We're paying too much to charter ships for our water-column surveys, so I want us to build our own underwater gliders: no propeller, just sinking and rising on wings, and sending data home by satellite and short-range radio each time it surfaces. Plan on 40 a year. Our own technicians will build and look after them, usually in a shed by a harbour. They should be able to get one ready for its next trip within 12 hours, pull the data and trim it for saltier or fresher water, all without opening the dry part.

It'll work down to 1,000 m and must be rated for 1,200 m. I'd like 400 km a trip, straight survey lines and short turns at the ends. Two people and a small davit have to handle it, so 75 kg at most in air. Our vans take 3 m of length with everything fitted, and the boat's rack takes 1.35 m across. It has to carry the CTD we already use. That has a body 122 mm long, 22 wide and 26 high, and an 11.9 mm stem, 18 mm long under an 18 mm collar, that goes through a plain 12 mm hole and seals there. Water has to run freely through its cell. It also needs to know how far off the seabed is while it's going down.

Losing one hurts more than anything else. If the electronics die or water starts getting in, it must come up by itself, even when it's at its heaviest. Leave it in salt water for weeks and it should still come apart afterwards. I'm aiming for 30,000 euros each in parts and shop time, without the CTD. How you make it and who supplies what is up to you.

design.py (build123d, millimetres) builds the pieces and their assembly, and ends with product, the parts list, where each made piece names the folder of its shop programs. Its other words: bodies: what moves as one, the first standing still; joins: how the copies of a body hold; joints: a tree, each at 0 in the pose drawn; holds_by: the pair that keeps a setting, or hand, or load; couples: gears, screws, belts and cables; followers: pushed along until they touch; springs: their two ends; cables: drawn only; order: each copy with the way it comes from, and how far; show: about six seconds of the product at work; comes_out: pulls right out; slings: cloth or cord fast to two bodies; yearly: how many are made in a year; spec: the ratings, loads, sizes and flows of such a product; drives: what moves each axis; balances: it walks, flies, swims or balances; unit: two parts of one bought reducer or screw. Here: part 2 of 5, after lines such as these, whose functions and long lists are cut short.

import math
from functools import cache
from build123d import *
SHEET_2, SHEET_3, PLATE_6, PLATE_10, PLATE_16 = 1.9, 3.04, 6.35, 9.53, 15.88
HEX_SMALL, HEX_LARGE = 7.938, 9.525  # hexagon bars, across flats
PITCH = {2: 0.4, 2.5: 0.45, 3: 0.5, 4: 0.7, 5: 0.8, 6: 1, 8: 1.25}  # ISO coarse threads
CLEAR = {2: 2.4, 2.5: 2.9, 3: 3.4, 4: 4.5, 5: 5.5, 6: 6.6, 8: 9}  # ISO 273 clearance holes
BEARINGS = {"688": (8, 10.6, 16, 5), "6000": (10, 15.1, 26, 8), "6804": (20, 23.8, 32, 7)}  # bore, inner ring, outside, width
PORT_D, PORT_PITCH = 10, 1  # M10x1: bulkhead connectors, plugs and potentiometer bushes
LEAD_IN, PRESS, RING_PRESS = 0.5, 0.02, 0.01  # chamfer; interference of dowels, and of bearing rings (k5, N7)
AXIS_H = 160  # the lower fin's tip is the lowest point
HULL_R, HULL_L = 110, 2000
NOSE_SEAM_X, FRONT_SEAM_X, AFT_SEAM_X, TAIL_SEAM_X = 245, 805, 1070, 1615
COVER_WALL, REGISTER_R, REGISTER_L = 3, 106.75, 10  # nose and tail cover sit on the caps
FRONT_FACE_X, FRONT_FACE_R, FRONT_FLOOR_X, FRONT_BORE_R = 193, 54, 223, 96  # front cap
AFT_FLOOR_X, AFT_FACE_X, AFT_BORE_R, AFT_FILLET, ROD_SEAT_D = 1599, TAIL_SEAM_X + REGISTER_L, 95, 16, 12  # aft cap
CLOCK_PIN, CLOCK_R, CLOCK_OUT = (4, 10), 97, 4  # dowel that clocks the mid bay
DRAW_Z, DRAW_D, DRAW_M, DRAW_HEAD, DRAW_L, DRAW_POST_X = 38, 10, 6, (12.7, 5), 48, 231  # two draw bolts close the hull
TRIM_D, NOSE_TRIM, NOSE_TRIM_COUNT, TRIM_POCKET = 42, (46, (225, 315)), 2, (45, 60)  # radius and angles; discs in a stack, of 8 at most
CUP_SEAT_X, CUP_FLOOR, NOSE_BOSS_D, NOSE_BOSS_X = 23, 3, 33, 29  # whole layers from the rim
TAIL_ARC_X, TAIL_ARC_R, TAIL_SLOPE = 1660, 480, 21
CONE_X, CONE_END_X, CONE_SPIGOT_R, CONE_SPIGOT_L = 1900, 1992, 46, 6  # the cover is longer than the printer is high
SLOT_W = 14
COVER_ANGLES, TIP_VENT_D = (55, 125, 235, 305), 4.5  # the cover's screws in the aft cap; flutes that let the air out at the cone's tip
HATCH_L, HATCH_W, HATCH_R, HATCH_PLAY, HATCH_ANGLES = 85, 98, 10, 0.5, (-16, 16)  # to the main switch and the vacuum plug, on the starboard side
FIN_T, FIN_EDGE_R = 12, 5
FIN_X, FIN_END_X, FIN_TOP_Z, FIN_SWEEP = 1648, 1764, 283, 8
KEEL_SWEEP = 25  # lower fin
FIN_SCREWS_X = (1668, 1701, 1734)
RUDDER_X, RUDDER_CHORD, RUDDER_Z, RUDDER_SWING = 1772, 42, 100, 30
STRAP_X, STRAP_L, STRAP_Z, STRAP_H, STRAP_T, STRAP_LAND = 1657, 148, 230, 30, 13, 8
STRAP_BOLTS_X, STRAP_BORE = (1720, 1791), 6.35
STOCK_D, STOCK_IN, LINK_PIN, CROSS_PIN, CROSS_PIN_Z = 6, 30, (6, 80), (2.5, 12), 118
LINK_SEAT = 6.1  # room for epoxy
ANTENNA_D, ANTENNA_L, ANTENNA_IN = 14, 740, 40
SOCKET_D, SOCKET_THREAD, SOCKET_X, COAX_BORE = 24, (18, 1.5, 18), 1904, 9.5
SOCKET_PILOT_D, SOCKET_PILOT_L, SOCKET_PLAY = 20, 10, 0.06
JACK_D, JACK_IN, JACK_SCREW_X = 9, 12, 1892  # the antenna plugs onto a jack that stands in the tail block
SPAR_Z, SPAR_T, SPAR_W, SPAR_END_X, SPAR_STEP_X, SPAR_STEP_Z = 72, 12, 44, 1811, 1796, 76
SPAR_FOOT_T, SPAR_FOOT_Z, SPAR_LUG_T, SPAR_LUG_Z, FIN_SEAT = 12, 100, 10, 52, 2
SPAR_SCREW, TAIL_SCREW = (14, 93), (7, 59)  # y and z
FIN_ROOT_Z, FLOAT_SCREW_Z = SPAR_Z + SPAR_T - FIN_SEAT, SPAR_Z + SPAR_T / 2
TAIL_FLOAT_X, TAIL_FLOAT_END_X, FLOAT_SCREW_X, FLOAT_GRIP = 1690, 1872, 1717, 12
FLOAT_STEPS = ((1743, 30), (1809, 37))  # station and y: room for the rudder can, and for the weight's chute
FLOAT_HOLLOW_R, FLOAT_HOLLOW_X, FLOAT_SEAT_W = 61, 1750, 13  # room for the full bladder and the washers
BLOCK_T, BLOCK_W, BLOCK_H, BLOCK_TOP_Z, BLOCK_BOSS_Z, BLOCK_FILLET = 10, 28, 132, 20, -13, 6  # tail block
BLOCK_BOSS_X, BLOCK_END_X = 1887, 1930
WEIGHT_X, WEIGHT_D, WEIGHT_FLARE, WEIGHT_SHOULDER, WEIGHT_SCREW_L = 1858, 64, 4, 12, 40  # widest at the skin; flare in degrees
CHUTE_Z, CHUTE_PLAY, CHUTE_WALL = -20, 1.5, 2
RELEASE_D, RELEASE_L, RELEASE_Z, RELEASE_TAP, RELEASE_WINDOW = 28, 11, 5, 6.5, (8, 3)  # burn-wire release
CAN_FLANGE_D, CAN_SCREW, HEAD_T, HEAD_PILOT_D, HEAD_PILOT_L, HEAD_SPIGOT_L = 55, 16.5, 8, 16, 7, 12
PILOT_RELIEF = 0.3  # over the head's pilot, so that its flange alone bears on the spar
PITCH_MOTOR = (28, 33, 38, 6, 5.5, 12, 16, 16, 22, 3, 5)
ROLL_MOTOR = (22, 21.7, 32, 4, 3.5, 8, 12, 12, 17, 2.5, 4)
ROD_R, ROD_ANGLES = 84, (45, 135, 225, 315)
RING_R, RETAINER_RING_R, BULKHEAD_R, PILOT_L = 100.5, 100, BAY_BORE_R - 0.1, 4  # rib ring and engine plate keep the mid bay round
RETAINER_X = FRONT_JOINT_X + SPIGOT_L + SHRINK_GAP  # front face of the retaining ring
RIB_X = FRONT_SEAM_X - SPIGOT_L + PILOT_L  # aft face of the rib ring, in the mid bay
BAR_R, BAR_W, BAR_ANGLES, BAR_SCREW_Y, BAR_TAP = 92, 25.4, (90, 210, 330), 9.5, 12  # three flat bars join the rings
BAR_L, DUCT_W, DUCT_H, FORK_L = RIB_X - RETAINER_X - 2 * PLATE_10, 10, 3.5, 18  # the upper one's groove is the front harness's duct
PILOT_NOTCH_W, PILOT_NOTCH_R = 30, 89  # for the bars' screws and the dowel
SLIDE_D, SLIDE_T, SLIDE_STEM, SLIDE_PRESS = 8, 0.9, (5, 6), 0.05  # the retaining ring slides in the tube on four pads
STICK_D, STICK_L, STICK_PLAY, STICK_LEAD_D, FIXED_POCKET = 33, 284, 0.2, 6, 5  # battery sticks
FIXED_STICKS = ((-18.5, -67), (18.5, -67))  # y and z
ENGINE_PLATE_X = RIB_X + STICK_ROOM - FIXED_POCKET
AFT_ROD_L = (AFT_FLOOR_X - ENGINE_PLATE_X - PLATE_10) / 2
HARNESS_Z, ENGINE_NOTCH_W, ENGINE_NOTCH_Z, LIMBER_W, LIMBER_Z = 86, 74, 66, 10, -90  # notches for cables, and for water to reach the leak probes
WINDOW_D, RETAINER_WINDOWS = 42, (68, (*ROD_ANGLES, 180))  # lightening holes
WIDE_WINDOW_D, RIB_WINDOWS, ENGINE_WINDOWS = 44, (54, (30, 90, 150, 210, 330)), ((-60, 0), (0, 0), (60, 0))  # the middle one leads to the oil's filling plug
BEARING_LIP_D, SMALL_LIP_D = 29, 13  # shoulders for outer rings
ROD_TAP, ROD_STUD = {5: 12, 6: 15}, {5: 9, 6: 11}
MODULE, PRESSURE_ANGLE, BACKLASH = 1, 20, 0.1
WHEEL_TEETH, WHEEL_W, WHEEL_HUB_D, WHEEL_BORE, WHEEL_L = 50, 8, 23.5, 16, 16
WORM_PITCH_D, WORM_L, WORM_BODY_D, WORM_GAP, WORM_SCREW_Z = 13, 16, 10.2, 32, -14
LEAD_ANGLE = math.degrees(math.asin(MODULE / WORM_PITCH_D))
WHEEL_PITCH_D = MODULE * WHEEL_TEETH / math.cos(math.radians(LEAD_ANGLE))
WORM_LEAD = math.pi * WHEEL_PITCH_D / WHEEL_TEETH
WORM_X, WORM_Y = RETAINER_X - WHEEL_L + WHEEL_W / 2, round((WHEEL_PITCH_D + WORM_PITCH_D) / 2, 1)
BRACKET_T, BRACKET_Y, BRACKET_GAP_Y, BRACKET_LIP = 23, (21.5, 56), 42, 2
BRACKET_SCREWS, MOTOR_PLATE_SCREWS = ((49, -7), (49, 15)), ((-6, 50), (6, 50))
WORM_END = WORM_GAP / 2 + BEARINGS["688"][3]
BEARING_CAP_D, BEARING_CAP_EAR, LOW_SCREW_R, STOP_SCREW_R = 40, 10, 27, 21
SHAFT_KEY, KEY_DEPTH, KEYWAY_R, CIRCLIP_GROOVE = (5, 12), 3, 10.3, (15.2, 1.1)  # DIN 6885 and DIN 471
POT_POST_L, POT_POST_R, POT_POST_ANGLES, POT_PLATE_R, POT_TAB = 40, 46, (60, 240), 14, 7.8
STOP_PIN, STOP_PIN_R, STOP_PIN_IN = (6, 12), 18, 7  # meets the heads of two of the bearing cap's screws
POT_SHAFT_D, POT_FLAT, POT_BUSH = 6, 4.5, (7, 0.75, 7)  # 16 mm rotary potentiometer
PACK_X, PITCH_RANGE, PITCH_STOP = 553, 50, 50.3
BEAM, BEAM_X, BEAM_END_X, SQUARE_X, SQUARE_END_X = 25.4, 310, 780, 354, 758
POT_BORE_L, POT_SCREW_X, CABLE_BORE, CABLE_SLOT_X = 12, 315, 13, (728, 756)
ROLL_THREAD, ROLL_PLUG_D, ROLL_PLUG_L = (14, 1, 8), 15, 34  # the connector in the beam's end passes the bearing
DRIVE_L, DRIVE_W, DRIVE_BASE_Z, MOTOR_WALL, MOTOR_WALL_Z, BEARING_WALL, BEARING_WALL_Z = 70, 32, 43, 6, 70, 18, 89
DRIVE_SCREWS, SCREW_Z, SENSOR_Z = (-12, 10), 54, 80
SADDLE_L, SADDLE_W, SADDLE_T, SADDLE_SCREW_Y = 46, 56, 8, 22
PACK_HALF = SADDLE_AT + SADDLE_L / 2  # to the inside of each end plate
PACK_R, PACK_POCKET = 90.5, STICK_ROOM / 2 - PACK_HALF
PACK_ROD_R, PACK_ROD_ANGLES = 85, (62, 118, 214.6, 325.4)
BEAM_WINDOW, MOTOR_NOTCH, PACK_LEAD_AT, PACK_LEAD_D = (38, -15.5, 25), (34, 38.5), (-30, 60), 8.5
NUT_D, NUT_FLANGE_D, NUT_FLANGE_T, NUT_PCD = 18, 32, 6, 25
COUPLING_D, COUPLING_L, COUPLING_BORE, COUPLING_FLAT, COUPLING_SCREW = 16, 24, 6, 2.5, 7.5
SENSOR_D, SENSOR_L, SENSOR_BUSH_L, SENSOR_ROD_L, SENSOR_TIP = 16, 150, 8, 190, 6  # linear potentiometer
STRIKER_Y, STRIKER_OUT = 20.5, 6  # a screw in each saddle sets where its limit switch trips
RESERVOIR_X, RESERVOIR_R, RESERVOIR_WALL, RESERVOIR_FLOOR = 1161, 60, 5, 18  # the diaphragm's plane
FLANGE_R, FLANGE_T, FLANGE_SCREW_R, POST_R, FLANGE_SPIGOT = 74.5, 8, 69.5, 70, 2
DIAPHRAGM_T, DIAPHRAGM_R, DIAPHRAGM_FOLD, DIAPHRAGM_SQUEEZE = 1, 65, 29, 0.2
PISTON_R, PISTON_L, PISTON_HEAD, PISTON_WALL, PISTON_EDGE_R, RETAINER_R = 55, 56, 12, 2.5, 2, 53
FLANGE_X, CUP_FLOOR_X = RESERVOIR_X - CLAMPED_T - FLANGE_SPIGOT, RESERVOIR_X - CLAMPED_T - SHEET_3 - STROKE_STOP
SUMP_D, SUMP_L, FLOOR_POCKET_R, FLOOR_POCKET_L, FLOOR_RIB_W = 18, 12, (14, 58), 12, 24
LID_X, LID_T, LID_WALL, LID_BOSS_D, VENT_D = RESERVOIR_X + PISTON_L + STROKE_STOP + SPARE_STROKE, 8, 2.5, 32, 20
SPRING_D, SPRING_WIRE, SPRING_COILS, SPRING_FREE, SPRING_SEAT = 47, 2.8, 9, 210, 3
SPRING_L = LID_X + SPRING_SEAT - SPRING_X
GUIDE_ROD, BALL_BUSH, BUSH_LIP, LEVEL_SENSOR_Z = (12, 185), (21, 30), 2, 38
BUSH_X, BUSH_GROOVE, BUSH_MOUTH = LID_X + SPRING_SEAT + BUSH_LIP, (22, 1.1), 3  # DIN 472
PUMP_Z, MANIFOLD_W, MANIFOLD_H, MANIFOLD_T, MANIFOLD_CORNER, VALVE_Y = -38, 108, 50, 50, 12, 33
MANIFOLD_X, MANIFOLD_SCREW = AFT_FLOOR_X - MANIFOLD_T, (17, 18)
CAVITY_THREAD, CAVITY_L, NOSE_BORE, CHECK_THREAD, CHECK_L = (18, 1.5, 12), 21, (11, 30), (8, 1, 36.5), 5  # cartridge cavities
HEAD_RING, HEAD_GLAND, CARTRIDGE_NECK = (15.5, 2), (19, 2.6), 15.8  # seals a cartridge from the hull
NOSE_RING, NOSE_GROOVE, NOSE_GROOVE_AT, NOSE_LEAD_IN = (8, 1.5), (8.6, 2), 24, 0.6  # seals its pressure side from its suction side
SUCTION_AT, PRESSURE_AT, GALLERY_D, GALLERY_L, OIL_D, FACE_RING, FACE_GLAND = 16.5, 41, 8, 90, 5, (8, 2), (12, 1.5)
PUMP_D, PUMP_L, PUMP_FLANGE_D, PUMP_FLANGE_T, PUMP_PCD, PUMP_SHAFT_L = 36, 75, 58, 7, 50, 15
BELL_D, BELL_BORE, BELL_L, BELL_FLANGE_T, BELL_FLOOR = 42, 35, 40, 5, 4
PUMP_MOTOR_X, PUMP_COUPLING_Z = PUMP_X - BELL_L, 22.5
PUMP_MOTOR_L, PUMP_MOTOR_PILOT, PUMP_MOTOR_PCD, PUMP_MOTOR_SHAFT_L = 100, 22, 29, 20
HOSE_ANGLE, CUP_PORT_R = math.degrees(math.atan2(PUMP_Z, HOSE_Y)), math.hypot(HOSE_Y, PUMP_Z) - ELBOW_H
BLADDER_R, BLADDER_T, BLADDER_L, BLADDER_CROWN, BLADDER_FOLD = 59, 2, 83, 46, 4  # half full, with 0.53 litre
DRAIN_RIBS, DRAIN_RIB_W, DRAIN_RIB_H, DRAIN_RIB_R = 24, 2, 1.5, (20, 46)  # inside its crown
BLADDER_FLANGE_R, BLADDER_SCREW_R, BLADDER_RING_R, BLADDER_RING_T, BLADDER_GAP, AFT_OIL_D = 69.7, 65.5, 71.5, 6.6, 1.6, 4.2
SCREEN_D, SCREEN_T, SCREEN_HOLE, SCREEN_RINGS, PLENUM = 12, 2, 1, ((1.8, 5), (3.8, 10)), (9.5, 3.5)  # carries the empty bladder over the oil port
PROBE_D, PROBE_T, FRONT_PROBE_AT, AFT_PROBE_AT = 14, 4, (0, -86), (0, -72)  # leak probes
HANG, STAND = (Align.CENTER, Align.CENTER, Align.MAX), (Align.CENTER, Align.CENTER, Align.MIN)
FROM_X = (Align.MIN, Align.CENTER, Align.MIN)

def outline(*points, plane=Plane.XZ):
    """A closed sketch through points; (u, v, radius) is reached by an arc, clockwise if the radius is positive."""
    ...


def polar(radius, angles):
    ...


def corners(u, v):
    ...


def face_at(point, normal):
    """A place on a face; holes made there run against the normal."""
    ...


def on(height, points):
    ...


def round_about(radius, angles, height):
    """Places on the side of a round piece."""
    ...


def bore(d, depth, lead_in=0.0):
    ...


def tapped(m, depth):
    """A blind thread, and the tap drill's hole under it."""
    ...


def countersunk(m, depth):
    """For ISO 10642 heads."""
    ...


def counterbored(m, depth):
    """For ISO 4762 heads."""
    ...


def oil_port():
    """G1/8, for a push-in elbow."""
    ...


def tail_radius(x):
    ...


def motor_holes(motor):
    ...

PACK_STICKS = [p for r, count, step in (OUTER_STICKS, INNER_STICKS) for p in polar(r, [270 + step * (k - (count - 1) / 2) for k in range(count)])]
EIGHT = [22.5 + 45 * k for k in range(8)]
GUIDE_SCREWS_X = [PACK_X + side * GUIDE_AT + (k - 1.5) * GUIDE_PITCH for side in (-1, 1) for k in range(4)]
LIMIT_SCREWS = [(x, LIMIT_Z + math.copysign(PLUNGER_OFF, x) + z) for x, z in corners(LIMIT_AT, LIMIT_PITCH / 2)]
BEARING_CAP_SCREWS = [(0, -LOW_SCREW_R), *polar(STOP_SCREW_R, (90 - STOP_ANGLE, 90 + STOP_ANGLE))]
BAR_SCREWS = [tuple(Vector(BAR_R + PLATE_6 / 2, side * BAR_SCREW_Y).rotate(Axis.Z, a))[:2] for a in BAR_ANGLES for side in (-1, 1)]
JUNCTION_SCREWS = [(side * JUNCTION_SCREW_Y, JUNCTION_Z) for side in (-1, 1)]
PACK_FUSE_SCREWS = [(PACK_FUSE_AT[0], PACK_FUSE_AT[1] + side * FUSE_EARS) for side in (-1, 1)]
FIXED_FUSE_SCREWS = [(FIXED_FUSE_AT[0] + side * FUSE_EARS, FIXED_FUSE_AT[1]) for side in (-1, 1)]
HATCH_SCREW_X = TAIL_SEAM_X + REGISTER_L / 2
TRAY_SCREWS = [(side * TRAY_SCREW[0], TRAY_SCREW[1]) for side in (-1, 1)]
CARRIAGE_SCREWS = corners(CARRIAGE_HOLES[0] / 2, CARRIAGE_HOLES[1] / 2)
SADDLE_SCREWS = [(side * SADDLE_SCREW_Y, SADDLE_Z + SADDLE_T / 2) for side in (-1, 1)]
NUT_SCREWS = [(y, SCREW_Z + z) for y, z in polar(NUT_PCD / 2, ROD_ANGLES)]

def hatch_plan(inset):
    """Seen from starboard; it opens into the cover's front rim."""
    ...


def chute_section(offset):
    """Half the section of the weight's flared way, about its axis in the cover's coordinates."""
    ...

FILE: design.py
def make_tail_cover():
    """Slides on from aft, its slots passing fins and rudder, and is screwed to the aft cap alone. A chute leads the drop weight to the skin."""
    slope = math.radians(TAIL_SLOPE)
    arc, end, lip = TAIL_ARC_X - TAIL_SEAM_X, CONE_X - TAIL_SEAM_X, CONE_SPIGOT_L + 2
    bend = arc + TAIL_ARC_R * math.sin(slope)
    r = tail_radius(TAIL_SEAM_X + bend)
    inner = tail_radius(CONE_X - 3 * lip) - COVER_WALL / math.cos(slope)
    skin, fall = [(HULL_R, 0), (HULL_R, arc), (r, bend, -TAIL_ARC_R), (tail_radius(CONE_X), end)], Axis((0, 0, WEIGHT_X - TAIL_SEAM_X), (0, 1, 0))
    with BuildPart() as cover:
        revolve(chute_section(CHUTE_PLAY + CHUTE_WALL), fall)
        revolve(outline((0, 0), *[(radius - 1, *rest) for radius, *rest in skin], (0, end)), Axis.Z, mode=Mode.INTERSECT)
        revolve(outline(*skin, (CONE_SPIGOT_R, end), (CONE_SPIGOT_R, end - lip), (inner, end - 3 * lip),
                        (r - COVER_WALL * math.cos(slope), bend - COVER_WALL * math.sin(slope)), (HULL_R - COVER_WALL, arc, TAIL_ARC_R - COVER_WALL), (HULL_R - COVER_WALL, 0)), Axis.Z)
        revolve(chute_section(CHUTE_PLAY), fall, mode=Mode.SUBTRACT)
        for side, last in ((1, RUDDER_X), (-1, FIN_END_X)):
            with BuildSketch(Plane((0, 0, 0), x_dir=(0, 0, 1), z_dir=(0, side, 0))):
                SlotCenterToCenter(2 * (last - TAIL_SEAM_X), SLOT_W)
            extrude(amount=HULL_R + 1, mode=Mode.SUBTRACT)
        extrude(hatch_plan(0), HULL_R + 1, mode=Mode.SUBTRACT)
        with round_about(HULL_R, COVER_ANGLES, HATCH_SCREW_X - TAIL_SEAM_X):
            countersunk(3, 2 * COVER_WALL)
    return cover.part


def make_hatch_lid():
    """Screwed onto the aft cap; the float backs its other end."""
    arc, wall, r = TAIL_ARC_X - TAIL_SEAM_X, HULL_R - REGISTER_R, tail_radius(TAIL_SEAM_X + HATCH_L)
    with BuildPart() as lid:
        revolve(outline((HULL_R, 0), (HULL_R, arc), (r, HATCH_L, -TAIL_ARC_R), (r - wall, HATCH_L), (REGISTER_R, arc, TAIL_ARC_R - wall), (REGISTER_R, 0)), Axis.Z)
        extrude(hatch_plan(HATCH_PLAY), HULL_R + 1, mode=Mode.INTERSECT)
        with round_about(HULL_R, HATCH_ANGLES, HATCH_SCREW_X - TAIL_SEAM_X):
            countersunk(3, 2 * wall)
    return lid.part


TAIL_FLOAT_ARC = TAIL_ARC_R - COVER_WALL - 1


def tail_float_radius(x):
    return HULL_R - TAIL_ARC_R + math.sqrt(TAIL_FLOAT_ARC**2 - (x - TAIL_ARC_X) ** 2)


def make_tail_float():
    """One on each side of the spars, about the hull's axis from its front face. Syntactic foam"""
    length, hollow = TAIL_FLOAT_END_X - TAIL_FLOAT_X, FLOAT_HOLLOW_X - TAIL_FLOAT_X
    with BuildPart() as block:
        revolve(outline((0, FLOAT_HOLLOW_R), (hollow, FLOAT_HOLLOW_R), (hollow, 0), (length, 0),
                        (length, tail_float_radius(TAIL_FLOAT_END_X)), (0, tail_float_radius(TAIL_FLOAT_X), -TAIL_FLOAT_ARC)), Axis.X)
        for x, y in ((TAIL_FLOAT_X, SPAR_W / 2), *FLOAT_STEPS):
            with Locations((x - TAIL_FLOAT_X, y, 0)):
                Box(length, 2 * HULL_R, 2 * HULL_R, align=(Align.MIN, Align.MAX, Align.CENTER), mode=Mode.SUBTRACT)
        with Locations(*[face_at((FLOAT_SCREW_X - TAIL_FLOAT_X, HULL_R, side * FLOAT_SCREW_Z), (0, 1, 0)) for side in (-1, 1)]):
            bore(CLEAR[4], HULL_R)
        with BuildSketch(Plane.XZ.offset(-SPAR_W / 2 - FLOAT_GRIP)):
            with Locations(*[(FLOAT_SCREW_X - TAIL_FLOAT_X, side * (FLOAT_SCREW_Z + HULL_R) / 2) for side in (-1, 1)]):
                SlotCenterToCenter(HULL_R - FLOAT_SCREW_Z, FLOAT_SEAT_W, rotation=90)
        extrude(amount=-HULL_R, mode=Mode.SUBTRACT)
    return block.part


def make_tail_cone():
    """Bonded to the cover. Its tip slides on the antenna socket as the plastic shrinks at depth, and its flutes vent the raised tail."""
    length, fit, tube = CONE_END_X - CONE_X, CONE_SPIGOT_R - 0.25, SOCKET_D / 2 + 0.25
    with BuildPart() as cone:
        revolve(outline((fit, 0), (tail_radius(CONE_X), 0), (tail_radius(CONE_END_X), length), (tube, length), (tube, length - 12), (fit - COVER_WALL, 0),
                        (fit - COVER_WALL, -CONE_SPIGOT_L), (fit - 1, -CONE_SPIGOT_L), (fit, 1 - CONE_SPIGOT_L)), Axis.Z)
        with on(length, polar(tube, (0, 90, 180, 270))):
            bore(TIP_VENT_D, length / 2)
    return cone.part


def fin_blank(height, sweep):
    """Root at y = 0, nose at x = 0; both upright edges are rounded."""
    chord = FIN_END_X - FIN_X
    with BuildPart() as fin:
        with BuildSketch():
            Polygon((0, 0), (chord, 0), (chord, height), (height * math.tan(math.radians(sweep)), height), align=None)
        extrude(amount=FIN_T / 2, both=True)
        fillet([e for e in fin.edges().filter_by(Plane.XY) if 1 < e.center().Y < height - 1], FIN_EDGE_R)
        with Locations(*[face_at((x - FIN_X, 0, 0), (0, -1, 0)) for x in FIN_SCREWS_X]):
            tapped(5, 16.5)
    return fin.part


def make_fin():
    """Faced to its thickness, and bare in the spar's seat."""
    with BuildPart() as fin:
        add(fin_blank(FIN_TOP_Z - FIN_ROOT_Z, FIN_SWEEP))
        with Locations((STRAP_BOLTS_X[0] - FIN_X, STRAP_Z - FIN_ROOT_Z, FIN_T / 2)):
            bore(CLEAR[5], FIN_T)
    return fin.part


def make_lower_fin():
    return fin_blank(AXIS_H - FIN_ROOT_Z, KEEL_SWEEP)


def blade_blank(height):
    """The stock runs along y."""
    with BuildPart() as blade:
        with Locations((-FIN_T / 2, 0, 0)):
            Box(RUDDER_CHORD, height, FIN_T, align=(Align.MIN, Align.MIN, Align.CENTER))
        fillet(blade.edges().filter_by(Axis.Y), FIN_EDGE_R)
    return blade.part


BLADE_H, TIP_BLADE_Z = STRAP_Z - STRAP_H / 2 - 1 - RUDDER_Z, STRAP_Z + STRAP_H / 2 + 1
LINK_IN = (LINK_PIN[1] - STRAP_H) / 2 - 1


def make_rudder_blade():
    with BuildPart() as blade:
        add(blade_blank(BLADE_H))
        with Locations(face_at((0, 0, 0), (0, -1, 0))):
            bore(STOCK_D, STOCK_IN + 1)
        with Locations(face_at((0, BLADE_H, 0), (0, 1, 0))):
            bore(LINK_SEAT, LINK_IN + 1)
        with Locations((0, CROSS_PIN_Z - RUDDER_Z, FIN_T / 2)):
            bore(CROSS_PIN[0], FIN_T)
    return blade.part


def make_rudder_tip():
    with BuildPart() as blade:
        add(blade_blank(FIN_TOP_Z - TIP_BLADE_Z))
        with Locations(face_at((0, 0, 0), (0, -1, 0))):
            bore(LINK_SEAT, LINK_IN + 1)
    return blade.part


def make_strap():
    """One of two halves that clamp on the fin and make the rudder's upper bearing. Its inner face is z = 0."""
    with BuildPart() as strap:
        with BuildSketch():
            with Locations((STRAP_L / 2, 0)):
                RectangleRounded(STRAP_L, STRAP_H, 2)
        extrude(amount=-STRAP_T)
        with Locations((STRAP_LAND, 0, -FIN_T / 2)):
            Box(FIN_END_X + 1 - STRAP_X - STRAP_LAND, STRAP_H, FIN_T, align=FROM_X, mode=Mode.SUBTRACT)
        with Locations(face_at((RUDDER_X - STRAP_X, STRAP_H / 2, 0), (0, 1, 0))):
            bore(STRAP_BORE, STRAP_H)
        with on(0, [(x - STRAP_X, 0) for x in STRAP_BOLTS_X]):
            bore(CLEAR[5], STRAP_T)
    return strap.part


SOCKET_NECK = BLOCK_END_X - SOCKET_PILOT_L + 1 - SOCKET_X  # where the pilot begins


def make_antenna_socket():
    """Screws into the tail block round the antenna's jack, by a hook spanner in the set screw's hole, until its shoulder seats on the block.
    The pilot takes the mast's bending, and a set screw locks it."""
    m, pitch, _ = SOCKET_THREAD
    seat, end, root, pilot, r = BLOCK_END_X - SOCKET_X, HULL_L - SOCKET_X, m / 2 - 0.75 * pitch, (SOCKET_PILOT_D - SOCKET_PLAY) / 2, SOCKET_D / 2
    with BuildPart() as socket:
        revolve(outline((0, 0), (root, 0), (m / 2, m / 2 - root), (m / 2, SOCKET_NECK - 2 * pitch), (root, SOCKET_NECK - 2 * pitch), (root, SOCKET_NECK), (pilot - LEAD_IN, SOCKET_NECK),
                        (pilot, SOCKET_NECK + LEAD_IN), (pilot, seat), (r, seat), (r, end - 1), (r - 1, end), (0, end)), Axis.Z)
        with Locations((0, 0, end)):
            bore(ANTENNA_D, ANTENNA_IN, LEAD_IN)
            bore(COAX_BORE, end)
        with Locations(face_at((0, 0, (CONE_END_X + HULL_L) / 2 - SOCKET_X), (0, 1, 0))):
            bore(4, SOCKET_D)
    return socket.part


# ---- Chassis: three bulkheads on tie rods and bars. Each bulkhead's front face is z = 0.
def tie_rod(flats, length, m, stud):
    """Hexagon bar, tapped at z = 0, with a stud at the other end."""
    root, relief = m / 2 - 0.75 * PITCH[m], 2
    with BuildPart() as rod:
        with BuildSketch():
            RegularPolygon(flats / 2, 6, major_radius=False)
        extrude(amount=length)
        revolve(outline((0, length), (root, length), (root, length + relief), (m / 2, length + relief), (m / 2, length + stud - LEAD_IN),
                        (m / 2 - LEAD_IN, length + stud), (0, length + stud)), Axis.Z)
        with Locations(face_at((0, 0, 0), (0, 0, -1))):
            tapped(m, ROD_TAP[m])
    return rod.part


AFT_ROD = (HEX_LARGE, AFT_ROD_L, 6, ROD_STUD[6])
MID_ROD = (HEX_LARGE, ENGINE_PLATE_X - RIB_X, 6, 2 * ROD_STUD[6])
PACK_ROD = (HEX_SMALL, 2 * PACK_HALF, 5, ROD_STUD[5])
RESERVOIR_POST = (HEX_SMALL, FLANGE_X - FLANGE_T - ENGINE_PLATE_X - PLATE_10, 5, FLANGE_T - 0.5)
NOSE_POST = (HEX_LARGE, FRONT_FACE_X - NOSE_BOSS_X, 6, 10)
DRAW_POST = (HEX_LARGE, RETAINER_X - DRAW_POST_X, DRAW_M, ROD_STUD[DRAW_M])


def make_aft_rod():
    return tie_rod(*AFT_ROD)


def make_mid_rod():
    return tie_rod(*MID_ROD)


def make_front_bar():
    """From the retaining ring at x = 0 to the rib ring; its inner face is z = 0. The harness leaves the groove through the fork."""
    with BuildPart() as bar:
        Box(BAR_L, BAR_W, PLATE_6, align=FROM_X)
        with Locations((0, 0, PLATE_6 - DUCT_H)):
            Box(BAR_L, DUCT_W, DUCT_H, align=FROM_X, mode=Mode.SUBTRACT)
        with BuildSketch():
            with Locations((BAR_L, 0)):
                SlotOverall(2 * FORK_L, DUCT_W)
        extrude(amount=PLATE_6, mode=Mode.SUBTRACT)
        with Locations(*[face_at((x, side * BAR_SCREW_Y, PLATE_6 / 2), (way, 0, 0)) for x, way in ((0, -1), (BAR_L, 1)) for side in (-1, 1)]):
            tapped(3, BAR_TAP)
    return bar.part


def make_pack_rod():
    return tie_rod(*PACK_ROD)


def make_reservoir_post():
    return tie_rod(*RESERVOIR_POST)


def make_nose_post():
    return tie_rod(*NOSE_POST)


def make_draw_post():
    return tie_rod(*DRAW_POST)


def notched_disc(radius, width, floor, limber=False):
    """A disc with a notch at the top, and perhaps a limber hole at the bottom."""
    with BuildSketch() as disc:
        Circle(radius)
        with Locations((0, floor)):
            RectangleRounded(width, radius, 4, align=(Align.CENTER, Align.MIN), mode=Mode.SUBTRACT)
        if limber:
            with Locations((0, LIMBER_Z)):
                RectangleRounded(LIMBER_W, radius, 4, align=(Align.CENTER, Align.MAX), mode=Mode.SUBTRACT)
    return disc.sketch


def make_engine_plate():
    """The mid bay's aft bulkhead. Holds the aft ends of the fixed battery in front, and the reservoir behind."""
    with BuildPart() as plate:
        extrude(notched_disc(BULKHEAD_R, ENGINE_NOTCH_W, ENGINE_NOTCH_Z, limber=True), PLATE_10)
        with Locations(*[face_at((y, z, 0), (0, 0, -1)) for y, z in FIXED_STICKS]):
            bore(STICK_D + 2 * STICK_PLAY, FIXED_POCKET, LEAD_IN)
            bore(STICK_LEAD_D, PLATE_10)
        for points, d in ((ENGINE_WINDOWS, WIDE_WINDOW_D), (polar(ROD_R, ROD_ANGLES), CLEAR[6]), (polar(POST_R, ROD_ANGLES), CLEAR[5]), (TRAY_SCREWS, 4), (FIXED_FUSE_SCREWS, 3)):
            with on(PLATE_10, points):
                bore(d, PLATE_10)
    return plate.part


def make_rib_ring():
    """The mid bay's front bulkhead. Carries the front bars and the beam's floating bearing."""
    _, _, seat, width = BEARINGS["6804"]
    flange = PLATE_10 - PILOT_L
    with BuildPart() as ring:
        extrude(notched_disc(RING_R, DUCT_W, HARNESS_Z, limber=True), PLATE_10)
        with BuildSketch(Plane.XY.offset(flange)):
            Circle(HULL_R)
            Circle(BULKHEAD_R, mode=Mode.SUBTRACT)
            with Locations(*[Rot(0, 0, a) * Pos(PILOT_NOTCH_R, 0) for a in (*BAR_ANGLES, 180)]):
                RectangleRounded(PILOT_NOTCH_W / 2, PILOT_NOTCH_W, 5, align=(Align.MIN, Align.CENTER))
        extrude(amount=PILOT_L, mode=Mode.SUBTRACT)
        with Locations((0, 0, PLATE_10)):
            bore(seat - RING_PRESS, width, LEAD_IN)
            bore(BEARING_LIP_D, PLATE_10)
        with on(PLATE_10, polar(*RIB_WINDOWS)):
            bore(WIDE_WINDOW_D, PLATE_10)
        with Locations((-CLOCK_R, 0, flange)):
            bore(CLOCK_PIN[0] - PRESS, flange)
        with on(flange, BAR_SCREWS):
            countersunk(3, flange)
        with Locations(*[face_at((y, z, 0), (0, 0, -1)) for y, z in polar(ROD_R, ROD_ANGLES)]):
            countersunk(6, PLATE_10)
    return ring.part


def make_retaining_ring():
    """Carries the beam's located bearing, the roll drive and the draw posts."""
    _, _, seat, width = BEARINGS["6804"]
    with BuildPart() as ring:
        extrude(notched_disc(RETAINER_RING_R, DUCT_W, HARNESS_Z), PLATE_10)
        with Locations(face_at((0, 0, 0), (0, 0, -1))):
            bore(seat, width, LEAD_IN)
            bore(BEARING_LIP_D, PLATE_10)
        with Locations(*[face_at((y, z, 0), (0, 0, -1)) for y, z in BAR_SCREWS]):
            countersunk(3, PLATE_10)
        for points, d in ((polar(*RETAINER_WINDOWS), WINDOW_D), ([(0, DRAW_Z), (0, -DRAW_Z)], DRAW_M), (BEARING_CAP_SCREWS, 5),
                          ([*BRACKET_SCREWS, *polar(POT_POST_R, POT_POST_ANGLES)], 4), ([*JUNCTION_SCREWS, FRONT_PROBE_AT], 3)):
            with on(PLATE_10, points):
                bore(d, PLATE_10)
        with round_about(RETAINER_RING_R, ROD_ANGLES, PLATE_10 / 2):
            bore(SLIDE_STEM[0], SLIDE_STEM[1] + 1.5)
    return ring.part


def make_slide_pad():
    """Its head lies on the retaining ring's rim at z = 0, and keeps metal off the tube's sealing seat."""
    stem, length = (SLIDE_STEM[0] + SLIDE_PRESS) / 2, SLIDE_STEM[1]
    with BuildPart() as pad:
        revolve(outline((0, -length), (stem - LEAD_IN, -length), (stem, LEAD_IN - length), (stem, 0), (SLIDE_D / 2, 0), (SLIDE_D / 2, SLIDE_T - LEAD_IN),
                        (SLIDE_D / 2 - LEAD_IN, SLIDE_T), (0, SLIDE_T)), Axis.Z)
    return pad.part


# ---- Roll drive
def make_beam():
    """Square between its journals. The leads of pack and pitch drive end in a connector in the hollow aft one."""
    journal, _, _, width = BEARINGS["6804"]
    seat, square, square_end, end = (x - BEAM_X for x in (RETAINER_X, SQUARE_X, SQUARE_END_X, BEAM_END_X))
    groove, hub, floating = seat - WHEEL_L, WHEEL_BORE / 2 - 0.01, journal / 2 - 0.015
    with BuildPart() as beam:
        revolve(outline((0, 0), (hub - LEAD_IN, 0), (hub, LEAD_IN), (hub, groove - CIRCLIP_GROOVE[1]), (CIRCLIP_GROOVE[0] / 2, groove - CIRCLIP_GROOVE[1]),
                        (CIRCLIP_GROOVE[0] / 2, groove), (hub, groove), (hub, seat), (journal / 2 - LEAD_IN, seat), (journal / 2, seat + LEAD_IN),
                        (journal / 2, seat + width), (WHEEL_HUB_D / 2, seat + width), (WHEEL_HUB_D / 2, square), (floating, square),
                        (floating, end - 1), (floating - 1, end), (0, end)), Axis.Z)
        with Locations((0, 0, square)):
            Box(BEAM, BEAM, square_end - square, align=STAND)
        with Locations(face_at((0, 0, 0), (0, 0, -1))):
            bore(POT_SHAFT_D + 0.1, POT_BORE_L)
        with Locations((0, 0, end)):
            bore(ROLL_THREAD[0], ROLL_THREAD[2] + 2)
            bore(CABLE_BORE, BEAM_END_X - CABLE_SLOT_X[0])
        with BuildSketch(Plane((0, 0, sum(CABLE_SLOT_X) / 2 - BEAM_X), x_dir=(0, 0, 1), z_dir=(-1, 0, 0))):
            SlotOverall(CABLE_SLOT_X[1] - CABLE_SLOT_X[0], CABLE_BORE - 1)
        extrude(amount=BEAM, mode=Mode.SUBTRACT)
        with BuildSketch(Plane((0, WHEEL_BORE / 2 - KEY_DEPTH, seat - WHEEL_L / 2), x_dir=(0, 0, 1), z_dir=(0, 1, 0))):
            SlotOverall(SHAFT_KEY[1], SHAFT_KEY[0])
        extrude(amount=KEY_DEPTH, mode=Mode.SUBTRACT)
        with Locations(face_at((-WHEEL_BORE / 2, 0, POT_SCREW_X - BEAM_X), (-1, 0, 0))):
            bore(3, WHEEL_BORE / 2)
        with Locations(*[face_at((0, BEAM / 2, x - BEAM_X), (0, 1, 0)) for x in GUIDE_SCREWS_X]):
            tapped(3, 8)
        with Locations(*[face_at((0, BEAM / 2, PACK_X + x - BEAM_X), (0, 1, 0)) for x in DRIVE_SCREWS]):
            tapped(5, 12)
    return beam.part


def make_worm_wheel():
    """Right-hand helical teeth at the worm's lead angle; the keyway and the stop pin lie on +x."""
    pitch_r, pressure = WHEEL_PITCH_D / 2, math.radians(PRESSURE_ANGLE)
    base_r, root_r, tip_r = pitch_r * math.cos(pressure), pitch_r - 1.25 * MODULE, pitch_r + MODULE
    twist = math.degrees(WHEEL_W * math.tan(math.radians(LEAD_ANGLE)) / pitch_r)

    def flank(r, tooth, side):
        roll = math.acos(base_r / r)
        half = (WORM_LEAD / 2 - BACKLASH) / WHEEL_PITCH_D + math.tan(pressure) - pressure - math.tan(roll) + roll
        return polar(r, [360 * tooth / WHEEL_TEETH + side * math.degrees(half) - twist / 2])[0]

    with BuildSketch() as teeth:
        with BuildLine():
            for k in range(WHEEL_TEETH):
                for side in (-1, 1):
                    ThreePointArc(*[flank(r, k, side) for r in (root_r, pitch_r, tip_r)])
                RadiusArc(flank(tip_r, k, -1), flank(tip_r, k, 1), -tip_r)
                RadiusArc(flank(root_r, k, 1), flank(root_r, k + 1, -1), -root_r)
        make_face()
    with BuildPart() as wheel:
        add(Solid.extrude_linear_with_rotation(teeth.face(), (0, 0, 0), (0, 0, WHEEL_W), twist))
        Cylinder(WHEEL_HUB_D / 2, WHEEL_L, align=STAND)
        with Locations((0, 0, WHEEL_L)):
            bore(WHEEL_BORE, WHEEL_L, LEAD_IN)
        Box(KEYWAY_R, SHAFT_KEY[0] + 0.02, WHEEL_L, align=FROM_X, mode=Mode.SUBTRACT)
        with Locations((STOP_PIN_R, 0, WHEEL_W)):
            bore(STOP_PIN[0] - PRESS, WHEEL_W)
    return wheel.part


WORM_ROOT_R, WORM_TIP_R = WORM_PITCH_D / 2 - 1.25 * MODULE, WORM_PITCH_D / 2 + MODULE

WORM_GROOVE_W = WORM_LEAD / 2 - 2.5 * MODULE * math.tan(math.radians(PRESSURE_ANGLE))  # at the root


def make_worm():
    """Single start, right hand, self-locking. The gear motor's shaft goes into its lower end."""
    journal, body, over = BEARINGS["688"][0] / 2, WORM_BODY_D / 2, WORM_TIP_R + 0.2
    half = [(journal - 0.3, WORM_END), (journal, WORM_END - 0.3), (journal, WORM_GAP / 2), (body, WORM_GAP / 2), (body, WORM_L / 2), (WORM_TIP_R, WORM_L / 2)]
    mouth = WORM_GROOVE_W / 2 + (over - WORM_ROOT_R) * math.tan(math.radians(PRESSURE_ANGLE))
    with BuildPart() as groove:
        with BuildLine() as turn:
            Helix(WORM_LEAD, WORM_LEAD, WORM_PITCH_D / 2)
        sweep(outline((WORM_ROOT_R, -WORM_GROOVE_W / 2), (over, -mouth), (over, mouth), (WORM_ROOT_R, WORM_GROOVE_W / 2)), turn.line, is_frenet=True)
    with BuildPart() as worm:
        revolve(outline((0, WORM_END), *half, *[(r, -z) for r, z in half[::-1]], (0, -WORM_END)), Axis.Z)
        with Locations(face_at((0, 0, -WORM_END), (0, 0, -1))):
            bore(ROLL_MOTOR[3] + 0.02, ROLL_MOTOR[6] - 1)
        with Locations(face_at((body, 0, WORM_SCREW_Z), (1, 0, 0))):
            bore(3, body)
        for k in range(-4, 4):
            add(groove.part.moved(Location((0, 0, k * WORM_LEAD), (0, 0, 90))), mode=Mode.SUBTRACT)
    return worm.part


BRACKET_BACK = RETAINER_X - WORM_X


def make_worm_bracket():
    """About the worm's axis. One bore takes both bearings."""
    near, far, spine = (y - WORM_Y for y in (*BRACKET_Y, BRACKET_GAP_Y))
    with BuildPart() as bracket:
        with BuildSketch(Plane.YZ.offset(BRACKET_BACK)) as side:
            with Locations((near, -WORM_END)):
                Rectangle(far - near, 2 * WORM_END + BRACKET_LIP, align=Align.MIN)
            with Locations((spine, 0)):
                RectangleRounded(2 * (spine - near), WORM_GAP, 4, align=(Align.MAX, Align.CENTER), mode=Mode.SUBTRACT)
        extrude(amount=-BRACKET_T)
        with Locations(face_at((0, 0, -WORM_END), (0, 0, -1))):
            bore(BEARINGS["688"][2] - RING_PRESS, 2 * WORM_END, LEAD_IN)
            bore(SMALL_LIP_D, 2 * WORM_END + BRACKET_LIP)
        with Locations(*[face_at((x, y - WORM_Y, -WORM_END), (0, 0, -1)) for x, y in MOTOR_PLATE_SCREWS]):
            tapped(3, 6.5)
        with Locations(*[face_at((BRACKET_BACK, y - WORM_Y, z), (1, 0, 0)) for y, z in BRACKET_SCREWS]):
            bore(CLEAR[4], BRACKET_T)
    return bracket.part


def make_motor_plate():
    """Carries the roll motor and shuts the worm's lower bearing in. Its top is z = 0."""
    half = BRACKET_T - BRACKET_BACK
    with BuildPart() as plate:
        with BuildSketch():
            with Locations((0, -half)):
                RectangleRounded(2 * half, half + BRACKET_Y[1] - WORM_Y, 2, align=(Align.CENTER, Align.MIN))
        extrude(amount=-SHEET_3)
        bore(ROLL_MOTOR[7] + 0.2, SHEET_3)
        with on(0, motor_holes(ROLL_MOTOR)):
            countersunk(2.5, SHEET_3)
        with on(0, [(x, y - WORM_Y) for x, y in MOTOR_PLATE_SCREWS]):
            bore(CLEAR[3], SHEET_3)
    return plate.part


def clamp_ring(outside, inside, thickness):
    with BuildPart() as ring:
        Cylinder(outside / 2, thickness, align=STAND)
        with Locations((0, 0, thickness)):
            bore(inside, thickness)
    return ring.part


def make_bearing_cap():
    with BuildPart() as cap:
        with BuildSketch():
            Circle(BEARING_CAP_D / 2)
            for y, z in BEARING_CAP_SCREWS:
                SlotCenterPoint((y / 2, z / 2), (y, z), BEARING_CAP_EAR)
            Circle(BEARING_LIP_D / 2, mode=Mode.SUBTRACT)
        extrude(amount=SHEET_2)
        with on(SHEET_2, BEARING_CAP_SCREWS):
            bore(CLEAR[5], SHEET_2)
    return cap.part


@cache
def make_trim_weight():
    return clamp_ring(TRIM_D, CLEAR[6], PLATE_6)


def make_pot_plate():
    """Carries the roll potentiometer."""
    with BuildPart() as plate:
        with BuildSketch():
            Circle(POT_PLATE_R)
            SlotCenterToCenter(2 * POT_POST_R, 14, rotation=POT_POST_ANGLES[0])
        extrude(amount=SHEET_2)
        for points, d in (([(0, 0)], POT_BUSH[0] + 0.3), ([(0, -POT_TAB)], 3), (polar(POT_POST_R, POT_POST_ANGLES), CLEAR[4])):
            with on(SHEET_2, points):
                bore(d, SHEET_2)
    return plate.part


# ---- Pitch drive and moving pack
def make_drive_block():
    """About the beam's axis: the motor on the front wall, the screw's flanged bearings and the potentiometer in the aft one."""
    front, back = -DRIVE_L / 2, DRIVE_L / 2
    wall = back - BEARING_WALL
    with BuildPart() as block:
        extrude(outline((front, BEAM / 2), (back, BEAM / 2), (back, BEARING_WALL_Z), (wall, BEARING_WALL_Z), (wall, DRIVE_BASE_Z), (front + MOTOR_WALL, DRIVE_BASE_Z),
                        (front + MOTOR_WALL, MOTOR_WALL_Z), (front, MOTOR_WALL_Z)), DRIVE_W / 2, both=True)
        with on(DRIVE_BASE_Z, [(x, 0) for x in DRIVE_SCREWS]):
            counterbored(5, DRIVE_BASE_Z)
        with Locations(face_at((front, 0, SCREW_Z), (-1, 0, 0))):
            bore(PITCH_MOTOR[7] + 0.1, MOTOR_WALL)
        with Locations(face_at((back, 0, SCREW_Z), (1, 0, 0))):
            bore(BEARINGS["688"][2], BEARING_WALL)
        with Locations(*[face_at((back, y, SCREW_Z + z), (1, 0, 0)) for y, z in motor_holes(PITCH_MOTOR)]):
            bore(CLEAR[3], DRIVE_L)  # the driver reaches the motor's screws through the aft wall
        with Locations(face_at((back, 0, SENSOR_Z), (1, 0, 0))):
            bore(PORT_D, BEARING_WALL)
        with Locations(*[face_at((x, DRIVE_W / 2, z), (0, 1, 0)) for x, z in LIMIT_SCREWS]):
            tapped(2, 5)
    return block.part


def make_saddle():
    """Joins a carriage to an end plate of the pack, at +x. The other end takes the striker, on either side."""
    with BuildPart() as saddle:
        Box(SADDLE_L, SADDLE_W, SADDLE_T, align=STAND)
        with on(SADDLE_T, CARRIAGE_SCREWS):
            counterbored(3, SADDLE_T)
        with Locations(*[face_at((SADDLE_L / 2, side * SADDLE_SCREW_Y, SADDLE_T / 2), (1, 0, 0)) for side in (-1, 1)]):
            tapped(4, 10.5)
        with Locations(*[face_at((-SADDLE_L / 2, side * STRIKER_Y, SADDLE_T / 2), (-1, 0, 0)) for side in (-1, 1)]):
            tapped(3, 8.5)
    return saddle.part


def pack_plate(plan, inner):
    """An end plate of the pack; the sticks sit in its inner face, which looks along z (1) or against it (-1)."""
    inside, outside = (PLATE_16, 0)[::inner]
    width, low, high = BEAM_WINDOW
    with BuildPart() as plate:
        extrude(plan, PLATE_16)
        with BuildSketch():
            with Locations((0, (low + high) / 2)):
                RectangleRounded(width, high - low, 4)
        extrude(amount=PLATE_16, mode=Mode.SUBTRACT)
        with Locations(*[face_at((y, z, inside), (0, 0, inner)) for y, z in PACK_STICKS]):
            bore(STICK_D + 2 * STICK_PLAY, PACK_POCKET, LEAD_IN)
        with Locations(*[face_at((y, z, outside), (0, 0, -inner)) for y, z in SADDLE_SCREWS]):
            counterbored(4, PLATE_16)
    return plate.part


def make_pack_front_plate():
    """Its notch passes the motor and the potentiometer."""
    with BuildPart() as plate:
        add(pack_plate(notched_disc(PACK_R, *MOTOR_NOTCH), 1))
        with on(PLATE_16, polar(PACK_ROD_R, PACK_ROD_ANGLES)):
            bore(5, PLATE_16)
    return plate.part


def make_pack_aft_plate():
    with BuildSketch() as disc:
        Circle(PACK_R)
    with BuildPart() as plate:
        add(pack_plate(disc.sketch, -1))
        for points, d in ((polar(PACK_ROD_R, PACK_ROD_ANGLES), CLEAR[5]), (PACK_STICKS, STICK_LEAD_D), ([(0, SCREW_Z)], NUT_D + 0.1), (NUT_SCREWS, CLEAR[3]), ([PACK_LEAD_AT], PACK_LEAD_D)):
            with on(PLATE_16, points):
                bore(d, PLATE_16)
        with Locations(face_at((0, SENSOR_Z, 0), (0, 0, -1))):
            tapped(4, SENSOR_TIP + 2)
        with on(PLATE_16, PACK_FUSE_SCREWS):
            tapped(3, 6.5)
    return plate.part


# ---- Buoyancy engine
def make_reservoir_cup():
    """The oil side. Its floor is z = 0 and its port points along x. The engine is filled and bled through the sump, standing on the aft cap."""
    wall, face = RESERVOIR_R + RESERVOIR_WALL, FLANGE_X - CUP_FLOOR_X
    rim = face + FLANGE_SPIGOT
    with BuildPart() as cup:
        revolve(outline((0, -RESERVOIR_FLOOR), (wall - 0.3, -RESERVOIR_FLOOR), (wall, 0.3 - RESERVOIR_FLOOR), (wall, face - FLANGE_T), (FLANGE_R, face - FLANGE_T), (FLANGE_R, face), (wall, face),
                        (wall, rim - 0.3), (wall - 0.3, rim), (RESERVOIR_R + LEAD_IN, rim), (RESERVOIR_R, rim - LEAD_IN), (RESERVOIR_R, 0), (0, 0)), Axis.Z)
        bore(SUMP_D, SUMP_L)
        bore(PORT_D, RESERVOIR_FLOOR)
        with BuildSketch(Plane.XY.offset(-RESERVOIR_FLOOR)) as pocket:
            Circle(FLOOR_POCKET_R[1])
            Circle(FLOOR_POCKET_R[0], mode=Mode.SUBTRACT)
            Rectangle(wall, FLOOR_RIB_W, align=(Align.MIN, Align.CENTER), mode=Mode.SUBTRACT)
            fillet(pocket.vertices(), 8)
        extrude(amount=FLOOR_POCKET_L, mode=Mode.SUBTRACT)
        for radius, angles, m in ((FLANGE_SCREW_R, EIGHT, 4), (POST_R, ROD_ANGLES, 5)):
            with on(face, polar(radius, [a - HOSE_ANGLE for a in angles])):
                bore(m, FLANGE_T)
        with Locations(face_at((wall, 0, -RESERVOIR_FLOOR / 2), (1, 0, 0))):
            bore(15.5, wall - CUP_PORT_R)
        with Locations(face_at((CUP_PORT_R, 0, -RESERVOIR_FLOOR / 2), (1, 0, 0))):
            oil_port()
            bore(OIL_D, CUP_PORT_R - SUMP_D / 2 + 2)
    return cup.part


def make_reservoir_lid():
    """The dry side, open to the hull. The diaphragm rolls on its bore; z = 0 is the face that clamps it."""
    face, floor, wall, recess = FLANGE_X - RESERVOIR_X, LID_X - RESERVOIR_X, RESERVOIR_R + LID_WALL, DIAPHRAGM_R + 0.05
    clip = BUSH_X + BALL_BUSH[1] - RESERVOIR_X
    end = clip + BUSH_MOUTH
    with BuildPart() as lid:
        revolve(outline((recess + 0.3, face), (FLANGE_R, face), (FLANGE_R, face + FLANGE_T), (wall, face + FLANGE_T), (wall, floor + LID_T - 1), (wall - 1, floor + LID_T),
                        (LID_BOSS_D / 2, floor + LID_T), (LID_BOSS_D / 2, end), (0, end), (0, floor + SPRING_SEAT), (SPRING_D / 2 + 0.5, floor + SPRING_SEAT), (SPRING_D / 2 + 0.5, floor),
                        (RESERVOIR_R, floor), (RESERVOIR_R, LEAD_IN), (RESERVOIR_R + LEAD_IN, 0), (recess, 0), (recess, face + 0.3)), Axis.Z)
        with Locations((0, 0, end)):
            bore(BALL_BUSH[0] - RING_PRESS, BALL_BUSH[1] + BUSH_MOUTH, LEAD_IN)
            bore(GUIDE_ROD[0] + 4, end - floor)
        with Locations((0, 0, clip + BUSH_GROOVE[1])):
            bore(*BUSH_GROOVE)
        with on(face + FLANGE_T, polar(FLANGE_SCREW_R, EIGHT)):
            bore(CLEAR[4], FLANGE_T)
        with on(floor + LID_T, polar(LEVEL_SENSOR_Z, range(135, 450, 45))):
            bore(VENT_D, LID_T)
        with Locations((0, LEVEL_SENSOR_Z, floor + LID_T)):
            bore(PORT_D, LID_T)
    return lid.part


def make_piston():
    skirt, seat = PISTON_R - PISTON_WALL, SPRING_D / 2 + 0.5
    with BuildPart() as piston:
        revolve(outline((0, 0), (PISTON_R - PISTON_EDGE_R, 0), (PISTON_R, PISTON_EDGE_R, -PISTON_EDGE_R), (PISTON_R, PISTON_L), (skirt, PISTON_L), (skirt, PISTON_HEAD),
                        (seat, PISTON_HEAD), (seat, PISTON_HEAD - SPRING_SEAT), (0, PISTON_HEAD - SPRING_SEAT)), Axis.Z)
        with Locations((0, 0, PISTON_HEAD)):
            bore(8.4, PISTON_HEAD)
        with Locations((0, LEVEL_SENSOR_Z, PISTON_HEAD)):
            tapped(4, SENSOR_TIP + 1.5)
    return piston.part


def make_diaphragm_retainer():
    return clamp_ring(2 * RETAINER_R, 8.4, SHEET_3)


def make_reservoir_spring():
    """Keeps the pump primed, with 41 to 110 N; the hull's vacuum draws with 208 N."""
    with BuildPart() as spring:
        Cylinder(SPRING_D / 2, SPRING_L, align=STAND)
        Cylinder(SPRING_D / 2 - SPRING_WIRE, SPRING_L, align=STAND, mode=Mode.SUBTRACT)
    return spring.part


def make_manifold():
    """Pump, solenoid valve and relief valve each bridge the suction gallery and the pressure gallery, which leads to the bladder."""
    side = MANIFOLD_W / 2
    with BuildPart() as manifold:
        with BuildSketch():
            RectangleRounded(MANIFOLD_W, MANIFOLD_H, MANIFOLD_CORNER)
        extrude(amount=MANIFOLD_T)
        with Locations(*[face_at((y, 0, 0), (0, 0, -1)) for y in (-VALVE_Y, 0, VALVE_Y)]):
            bore(*HEAD_GLAND, 0.3)
            bore(CAVITY_THREAD[0], CAVITY_THREAD[2])
            bore(CAVITY_THREAD[0] - CAVITY_THREAD[1], CAVITY_L)
            bore(*NOSE_BORE)
            bore(OIL_D, PRESSURE_AT)
            with Locations((0, 0, -CAVITY_L)):
                Cone(NOSE_BORE[0] / 2, NOSE_BORE[0] / 2 + NOSE_LEAD_IN, NOSE_LEAD_IN / math.tan(math.radians(30)), align=HANG, mode=Mode.SUBTRACT)
        with Locations(face_at((0, 0, 0), (0, 0, -1))):
            bore(CHECK_THREAD[0], CHECK_THREAD[2])
            bore(CHECK_THREAD[0] - CHECK_THREAD[1], PRESSURE_AT)
        with Locations((0, 0, MANIFOLD_T)):
            bore(*FACE_GLAND)
            bore(OIL_D, MANIFOLD_T - PRESSURE_AT)
        with Locations(face_at((side, 0, SUCTION_AT), (1, 0, 0))):
            oil_port()
            bore(GALLERY_D, side + VALVE_Y)
        with Locations(face_at((side, 0, PRESSURE_AT), (1, 0, 0))):
            bore(PORT_D, 10)
            bore(PORT_D - PORT_PITCH, 12)
            bore(GALLERY_D, GALLERY_L)
        with on(MANIFOLD_T, corners(*MANIFOLD_SCREW)):
            bore(CLEAR[5], MANIFOLD_T)
    return manifold.part


def make_bell_housing():
    """Centres the motor, at z = 0, on the pump."""
    with BuildPart() as bell:
        revolve(outline((0, 0), (BELL_D / 2, 0), (BELL_D / 2, BELL_L - BELL_FLANGE_T), (PUMP_FLANGE_D / 2, BELL_L - BELL_FLANGE_T), (PUMP_FLANGE_D / 2, BELL_L), (0, BELL_L)), Axis.Z)
        with Locations((0, 0, BELL_L)):
            bore(BELL_BORE, BELL_L - BELL_FLOOR, LEAD_IN)
            bore(PUMP_MOTOR_PILOT + 0.05, BELL_L)
        with on(BELL_L, polar(PUMP_PCD / 2, ROD_ANGLES)):
            bore(CLEAR[3], BELL_FLANGE_T)
        with on(BELL_FLOOR, polar(PUMP_MOTOR_PCD / 2, ROD_ANGLES)):
            bore(CLEAR[3], BELL_FLOOR)
        with Locations(*[face_at((0, BELL_D / 2, PUMP_COUPLING_Z + side * COUPLING_SCREW), (0, 1, 0)) for side in (-1, 1)]):
            bore(7, BELL_D / 2)  # to the coupling's screws
    return bell.part


def make_bladder():
    """Drawn half full. Its dished crown rolls out short of the rudder can, and in until its ribs lie on the cap; between them the fold drains to the screen."""
    t, fold, top = BLADDER_T, BLADDER_FOLD, BLADDER_L - BLADDER_FOLD
    middle, dish = BLADDER_R - 2 - fold, BLADDER_R - 2 * fold - 6
    with BuildPart() as bladder:
        revolve(outline((BLADDER_R - t, 0), (BLADDER_FLANGE_R, 0), (BLADDER_FLANGE_R, t), (BLADDER_R, t), (middle + fold, top), (middle, top + fold, -fold), (middle - fold, top, -fold),
                        (dish, BLADDER_CROWN + t), (0, BLADDER_CROWN + t), (0, BLADDER_CROWN), (dish + t - 0.3, BLADDER_CROWN), (middle - fold + t, top),
                        (middle, top + fold - t, fold - t), (middle + fold - t, top, fold - t)), Axis.Z)
        with BuildSketch(Plane.XY.offset(BLADDER_CROWN)):
            with PolarLocations(sum(DRAIN_RIB_R) / 2, DRAIN_RIBS, start_angle=180 / DRAIN_RIBS):
                SlotOverall(DRAIN_RIB_R[1] - DRAIN_RIB_R[0], DRAIN_RIB_W)
        extrude(amount=-DRAIN_RIB_H)
        with on(t, polar(BLADDER_SCREW_R, EIGHT)):
            bore(CLEAR[4], t)
    return bladder.part


def make_port_screen():
    """Its holes are too small for the sea to press the bladder through."""
    with BuildPart() as screen:
        Cylinder((SCREEN_D + 2 * PRESS) / 2, SCREEN_T, align=STAND)
        chamfer(screen.edges().sort_by(Axis.Z)[0], 0.3)
        with Locations((0, 0, SCREEN_T)):
            for radius, count in SCREEN_RINGS:
                with PolarLocations(radius, count):
                    bore(SCREEN_HOLE, SCREEN_T)
    return screen.part


def make_bladder_ring():
    """Its rim lands on the aft cap when the bladder's flange is squeezed by a fifth."""
    inside, recess = BLADDER_R + 0.5, BLADDER_FLANGE_R + 0.5
    with BuildPart() as ring:
        revolve(outline((recess, 0), (BLADDER_RING_R, 0), (BLADDER_RING_R, BLADDER_RING_T), (inside + 1, BLADDER_RING_T), (inside, BLADDER_RING_T - 1), (inside, BLADDER_GAP),
                        (recess, BLADDER_GAP)), Axis.Z)
        with on(BLADDER_RING_T, polar(BLADDER_SCREW_R, EIGHT)):
            bore(CLEAR[4], BLADDER_RING_T)
    return ring.part


# ---- Tail frame, about the hull's axis
def make_spar():
    """From the aft cap at x = 0 to the tail block. The upper one carries the fin and the rudder drive, the lower one the lower fin."""
    top, step, end, stock = SPAR_Z + SPAR_T, SPAR_STEP_X - AFT_FACE_X, SPAR_END_X - AFT_FACE_X, RUDDER_X - AFT_FACE_X
    with BuildPart() as spar:
        extrude(outline((0, SPAR_Z), (end - SPAR_LUG_T, SPAR_Z), (end - SPAR_LUG_T, SPAR_LUG_Z), (end, SPAR_LUG_Z), (end, SPAR_STEP_Z), (step, SPAR_STEP_Z), (step, top),
                        (SPAR_FOOT_T, top), (SPAR_FOOT_T, SPAR_FOOT_Z), (0, SPAR_FOOT_Z)), SPAR_W / 2, both=True)
        with BuildSketch(Plane.XY.offset(FIN_ROOT_Z)):
            with Locations(((FIN_X + FIN_END_X) / 2 - AFT_FACE_X, 0)):
                RectangleRounded(FIN_END_X - FIN_X + 1, FIN_T + 0.1, 4)
        extrude(amount=FIN_SEAT, mode=Mode.SUBTRACT)
        with Locations(*[face_at((x - AFT_FACE_X, 0, SPAR_Z), (0, 0, -1)) for x in FIN_SCREWS_X]):
            countersunk(5, SPAR_T)
        with Locations(face_at((stock, 0, SPAR_Z), (0, 0, -1))):
            bore(HEAD_PILOT_D + 0.05, HEAD_PILOT_L + PILOT_RELIEF, LEAD_IN)
            bore(STOCK_D + 0.5, SPAR_T)
        with on(top, [(stock + x, y) for x, y in corners(CAN_SCREW, CAN_SCREW)]):
            bore(4, SPAR_T)
        with Locations(*[face_at((SPAR_FOOT_T, side * SPAR_SCREW[0], SPAR_SCREW[1]), (1, 0, 0)) for side in (-1, 1)]):
            bore(CLEAR[5], SPAR_FOOT_T)
        with Locations(*[face_at((end, side * TAIL_SCREW[0], TAIL_SCREW[1]), (1, 0, 0)) for side in (-1, 1)]):
            bore(5, SPAR_LUG_T)
        with Locations(*[face_at((FLOAT_SCREW_X - AFT_FACE_X, side * SPAR_W / 2, FLOAT_SCREW_Z), (0, side, 0)) for side in (-1, 1)]):
            tapped(4, 9)
    return spar.part


def make_tail_block():
    """Ties the spars together, and holds the release and the antenna."""
    end, boss, weight, jack = (x - SPAR_END_X for x in (BLOCK_END_X, BLOCK_BOSS_X, WEIGHT_X, JACK_SCREW_X))
    m, pitch, thread = SOCKET_THREAD
    with BuildPart() as block:
        with BuildSketch(Plane.XZ) as side:
            Polygon((0, -BLOCK_H / 2), (BLOCK_T, -BLOCK_H / 2), (BLOCK_T, RELEASE_Z), (boss, RELEASE_Z), (boss, BLOCK_BOSS_Z), (end, BLOCK_BOSS_Z), (end, BLOCK_TOP_Z),
                    (BLOCK_T, BLOCK_TOP_Z), (BLOCK_T, BLOCK_H / 2), (0, BLOCK_H / 2), align=None)
            fillet([v for v in side.vertices() if v.X < end - 1 and RELEASE_Z - 1 < v.Y < BLOCK_TOP_Z + 1], BLOCK_FILLET)
        extrude(amount=BLOCK_W / 2, both=True)
        with Locations(*[face_at((BLOCK_T, y, z), (1, 0, 0)) for y, z in corners(*TAIL_SCREW)]):
            countersunk(5, BLOCK_T)  # flush, so that the cover's chute passes
        with Locations((weight, 0, BLOCK_TOP_Z)):
            bore(CLEAR[4], BLOCK_TOP_Z)
        with Locations(face_at((end, 0, 0), (1, 0, 0))):
            bore(SOCKET_PILOT_D, SOCKET_PILOT_L, LEAD_IN)
            bore(m, SOCKET_PILOT_L + thread)
            bore(m - pitch, SOCKET_PILOT_L + thread + 2 * pitch)
            bore(JACK_D + 0.1, end - boss + BLOCK_FILLET)
        with Locations((end - SOCKET_PILOT_L / 2, 0, BLOCK_TOP_Z)):
            bore(4, BLOCK_TOP_Z)
        with Locations(face_at((jack, BLOCK_W / 2, 0), (0, 1, 0))):
            bore(3, BLOCK_W / 2)
    return block.part
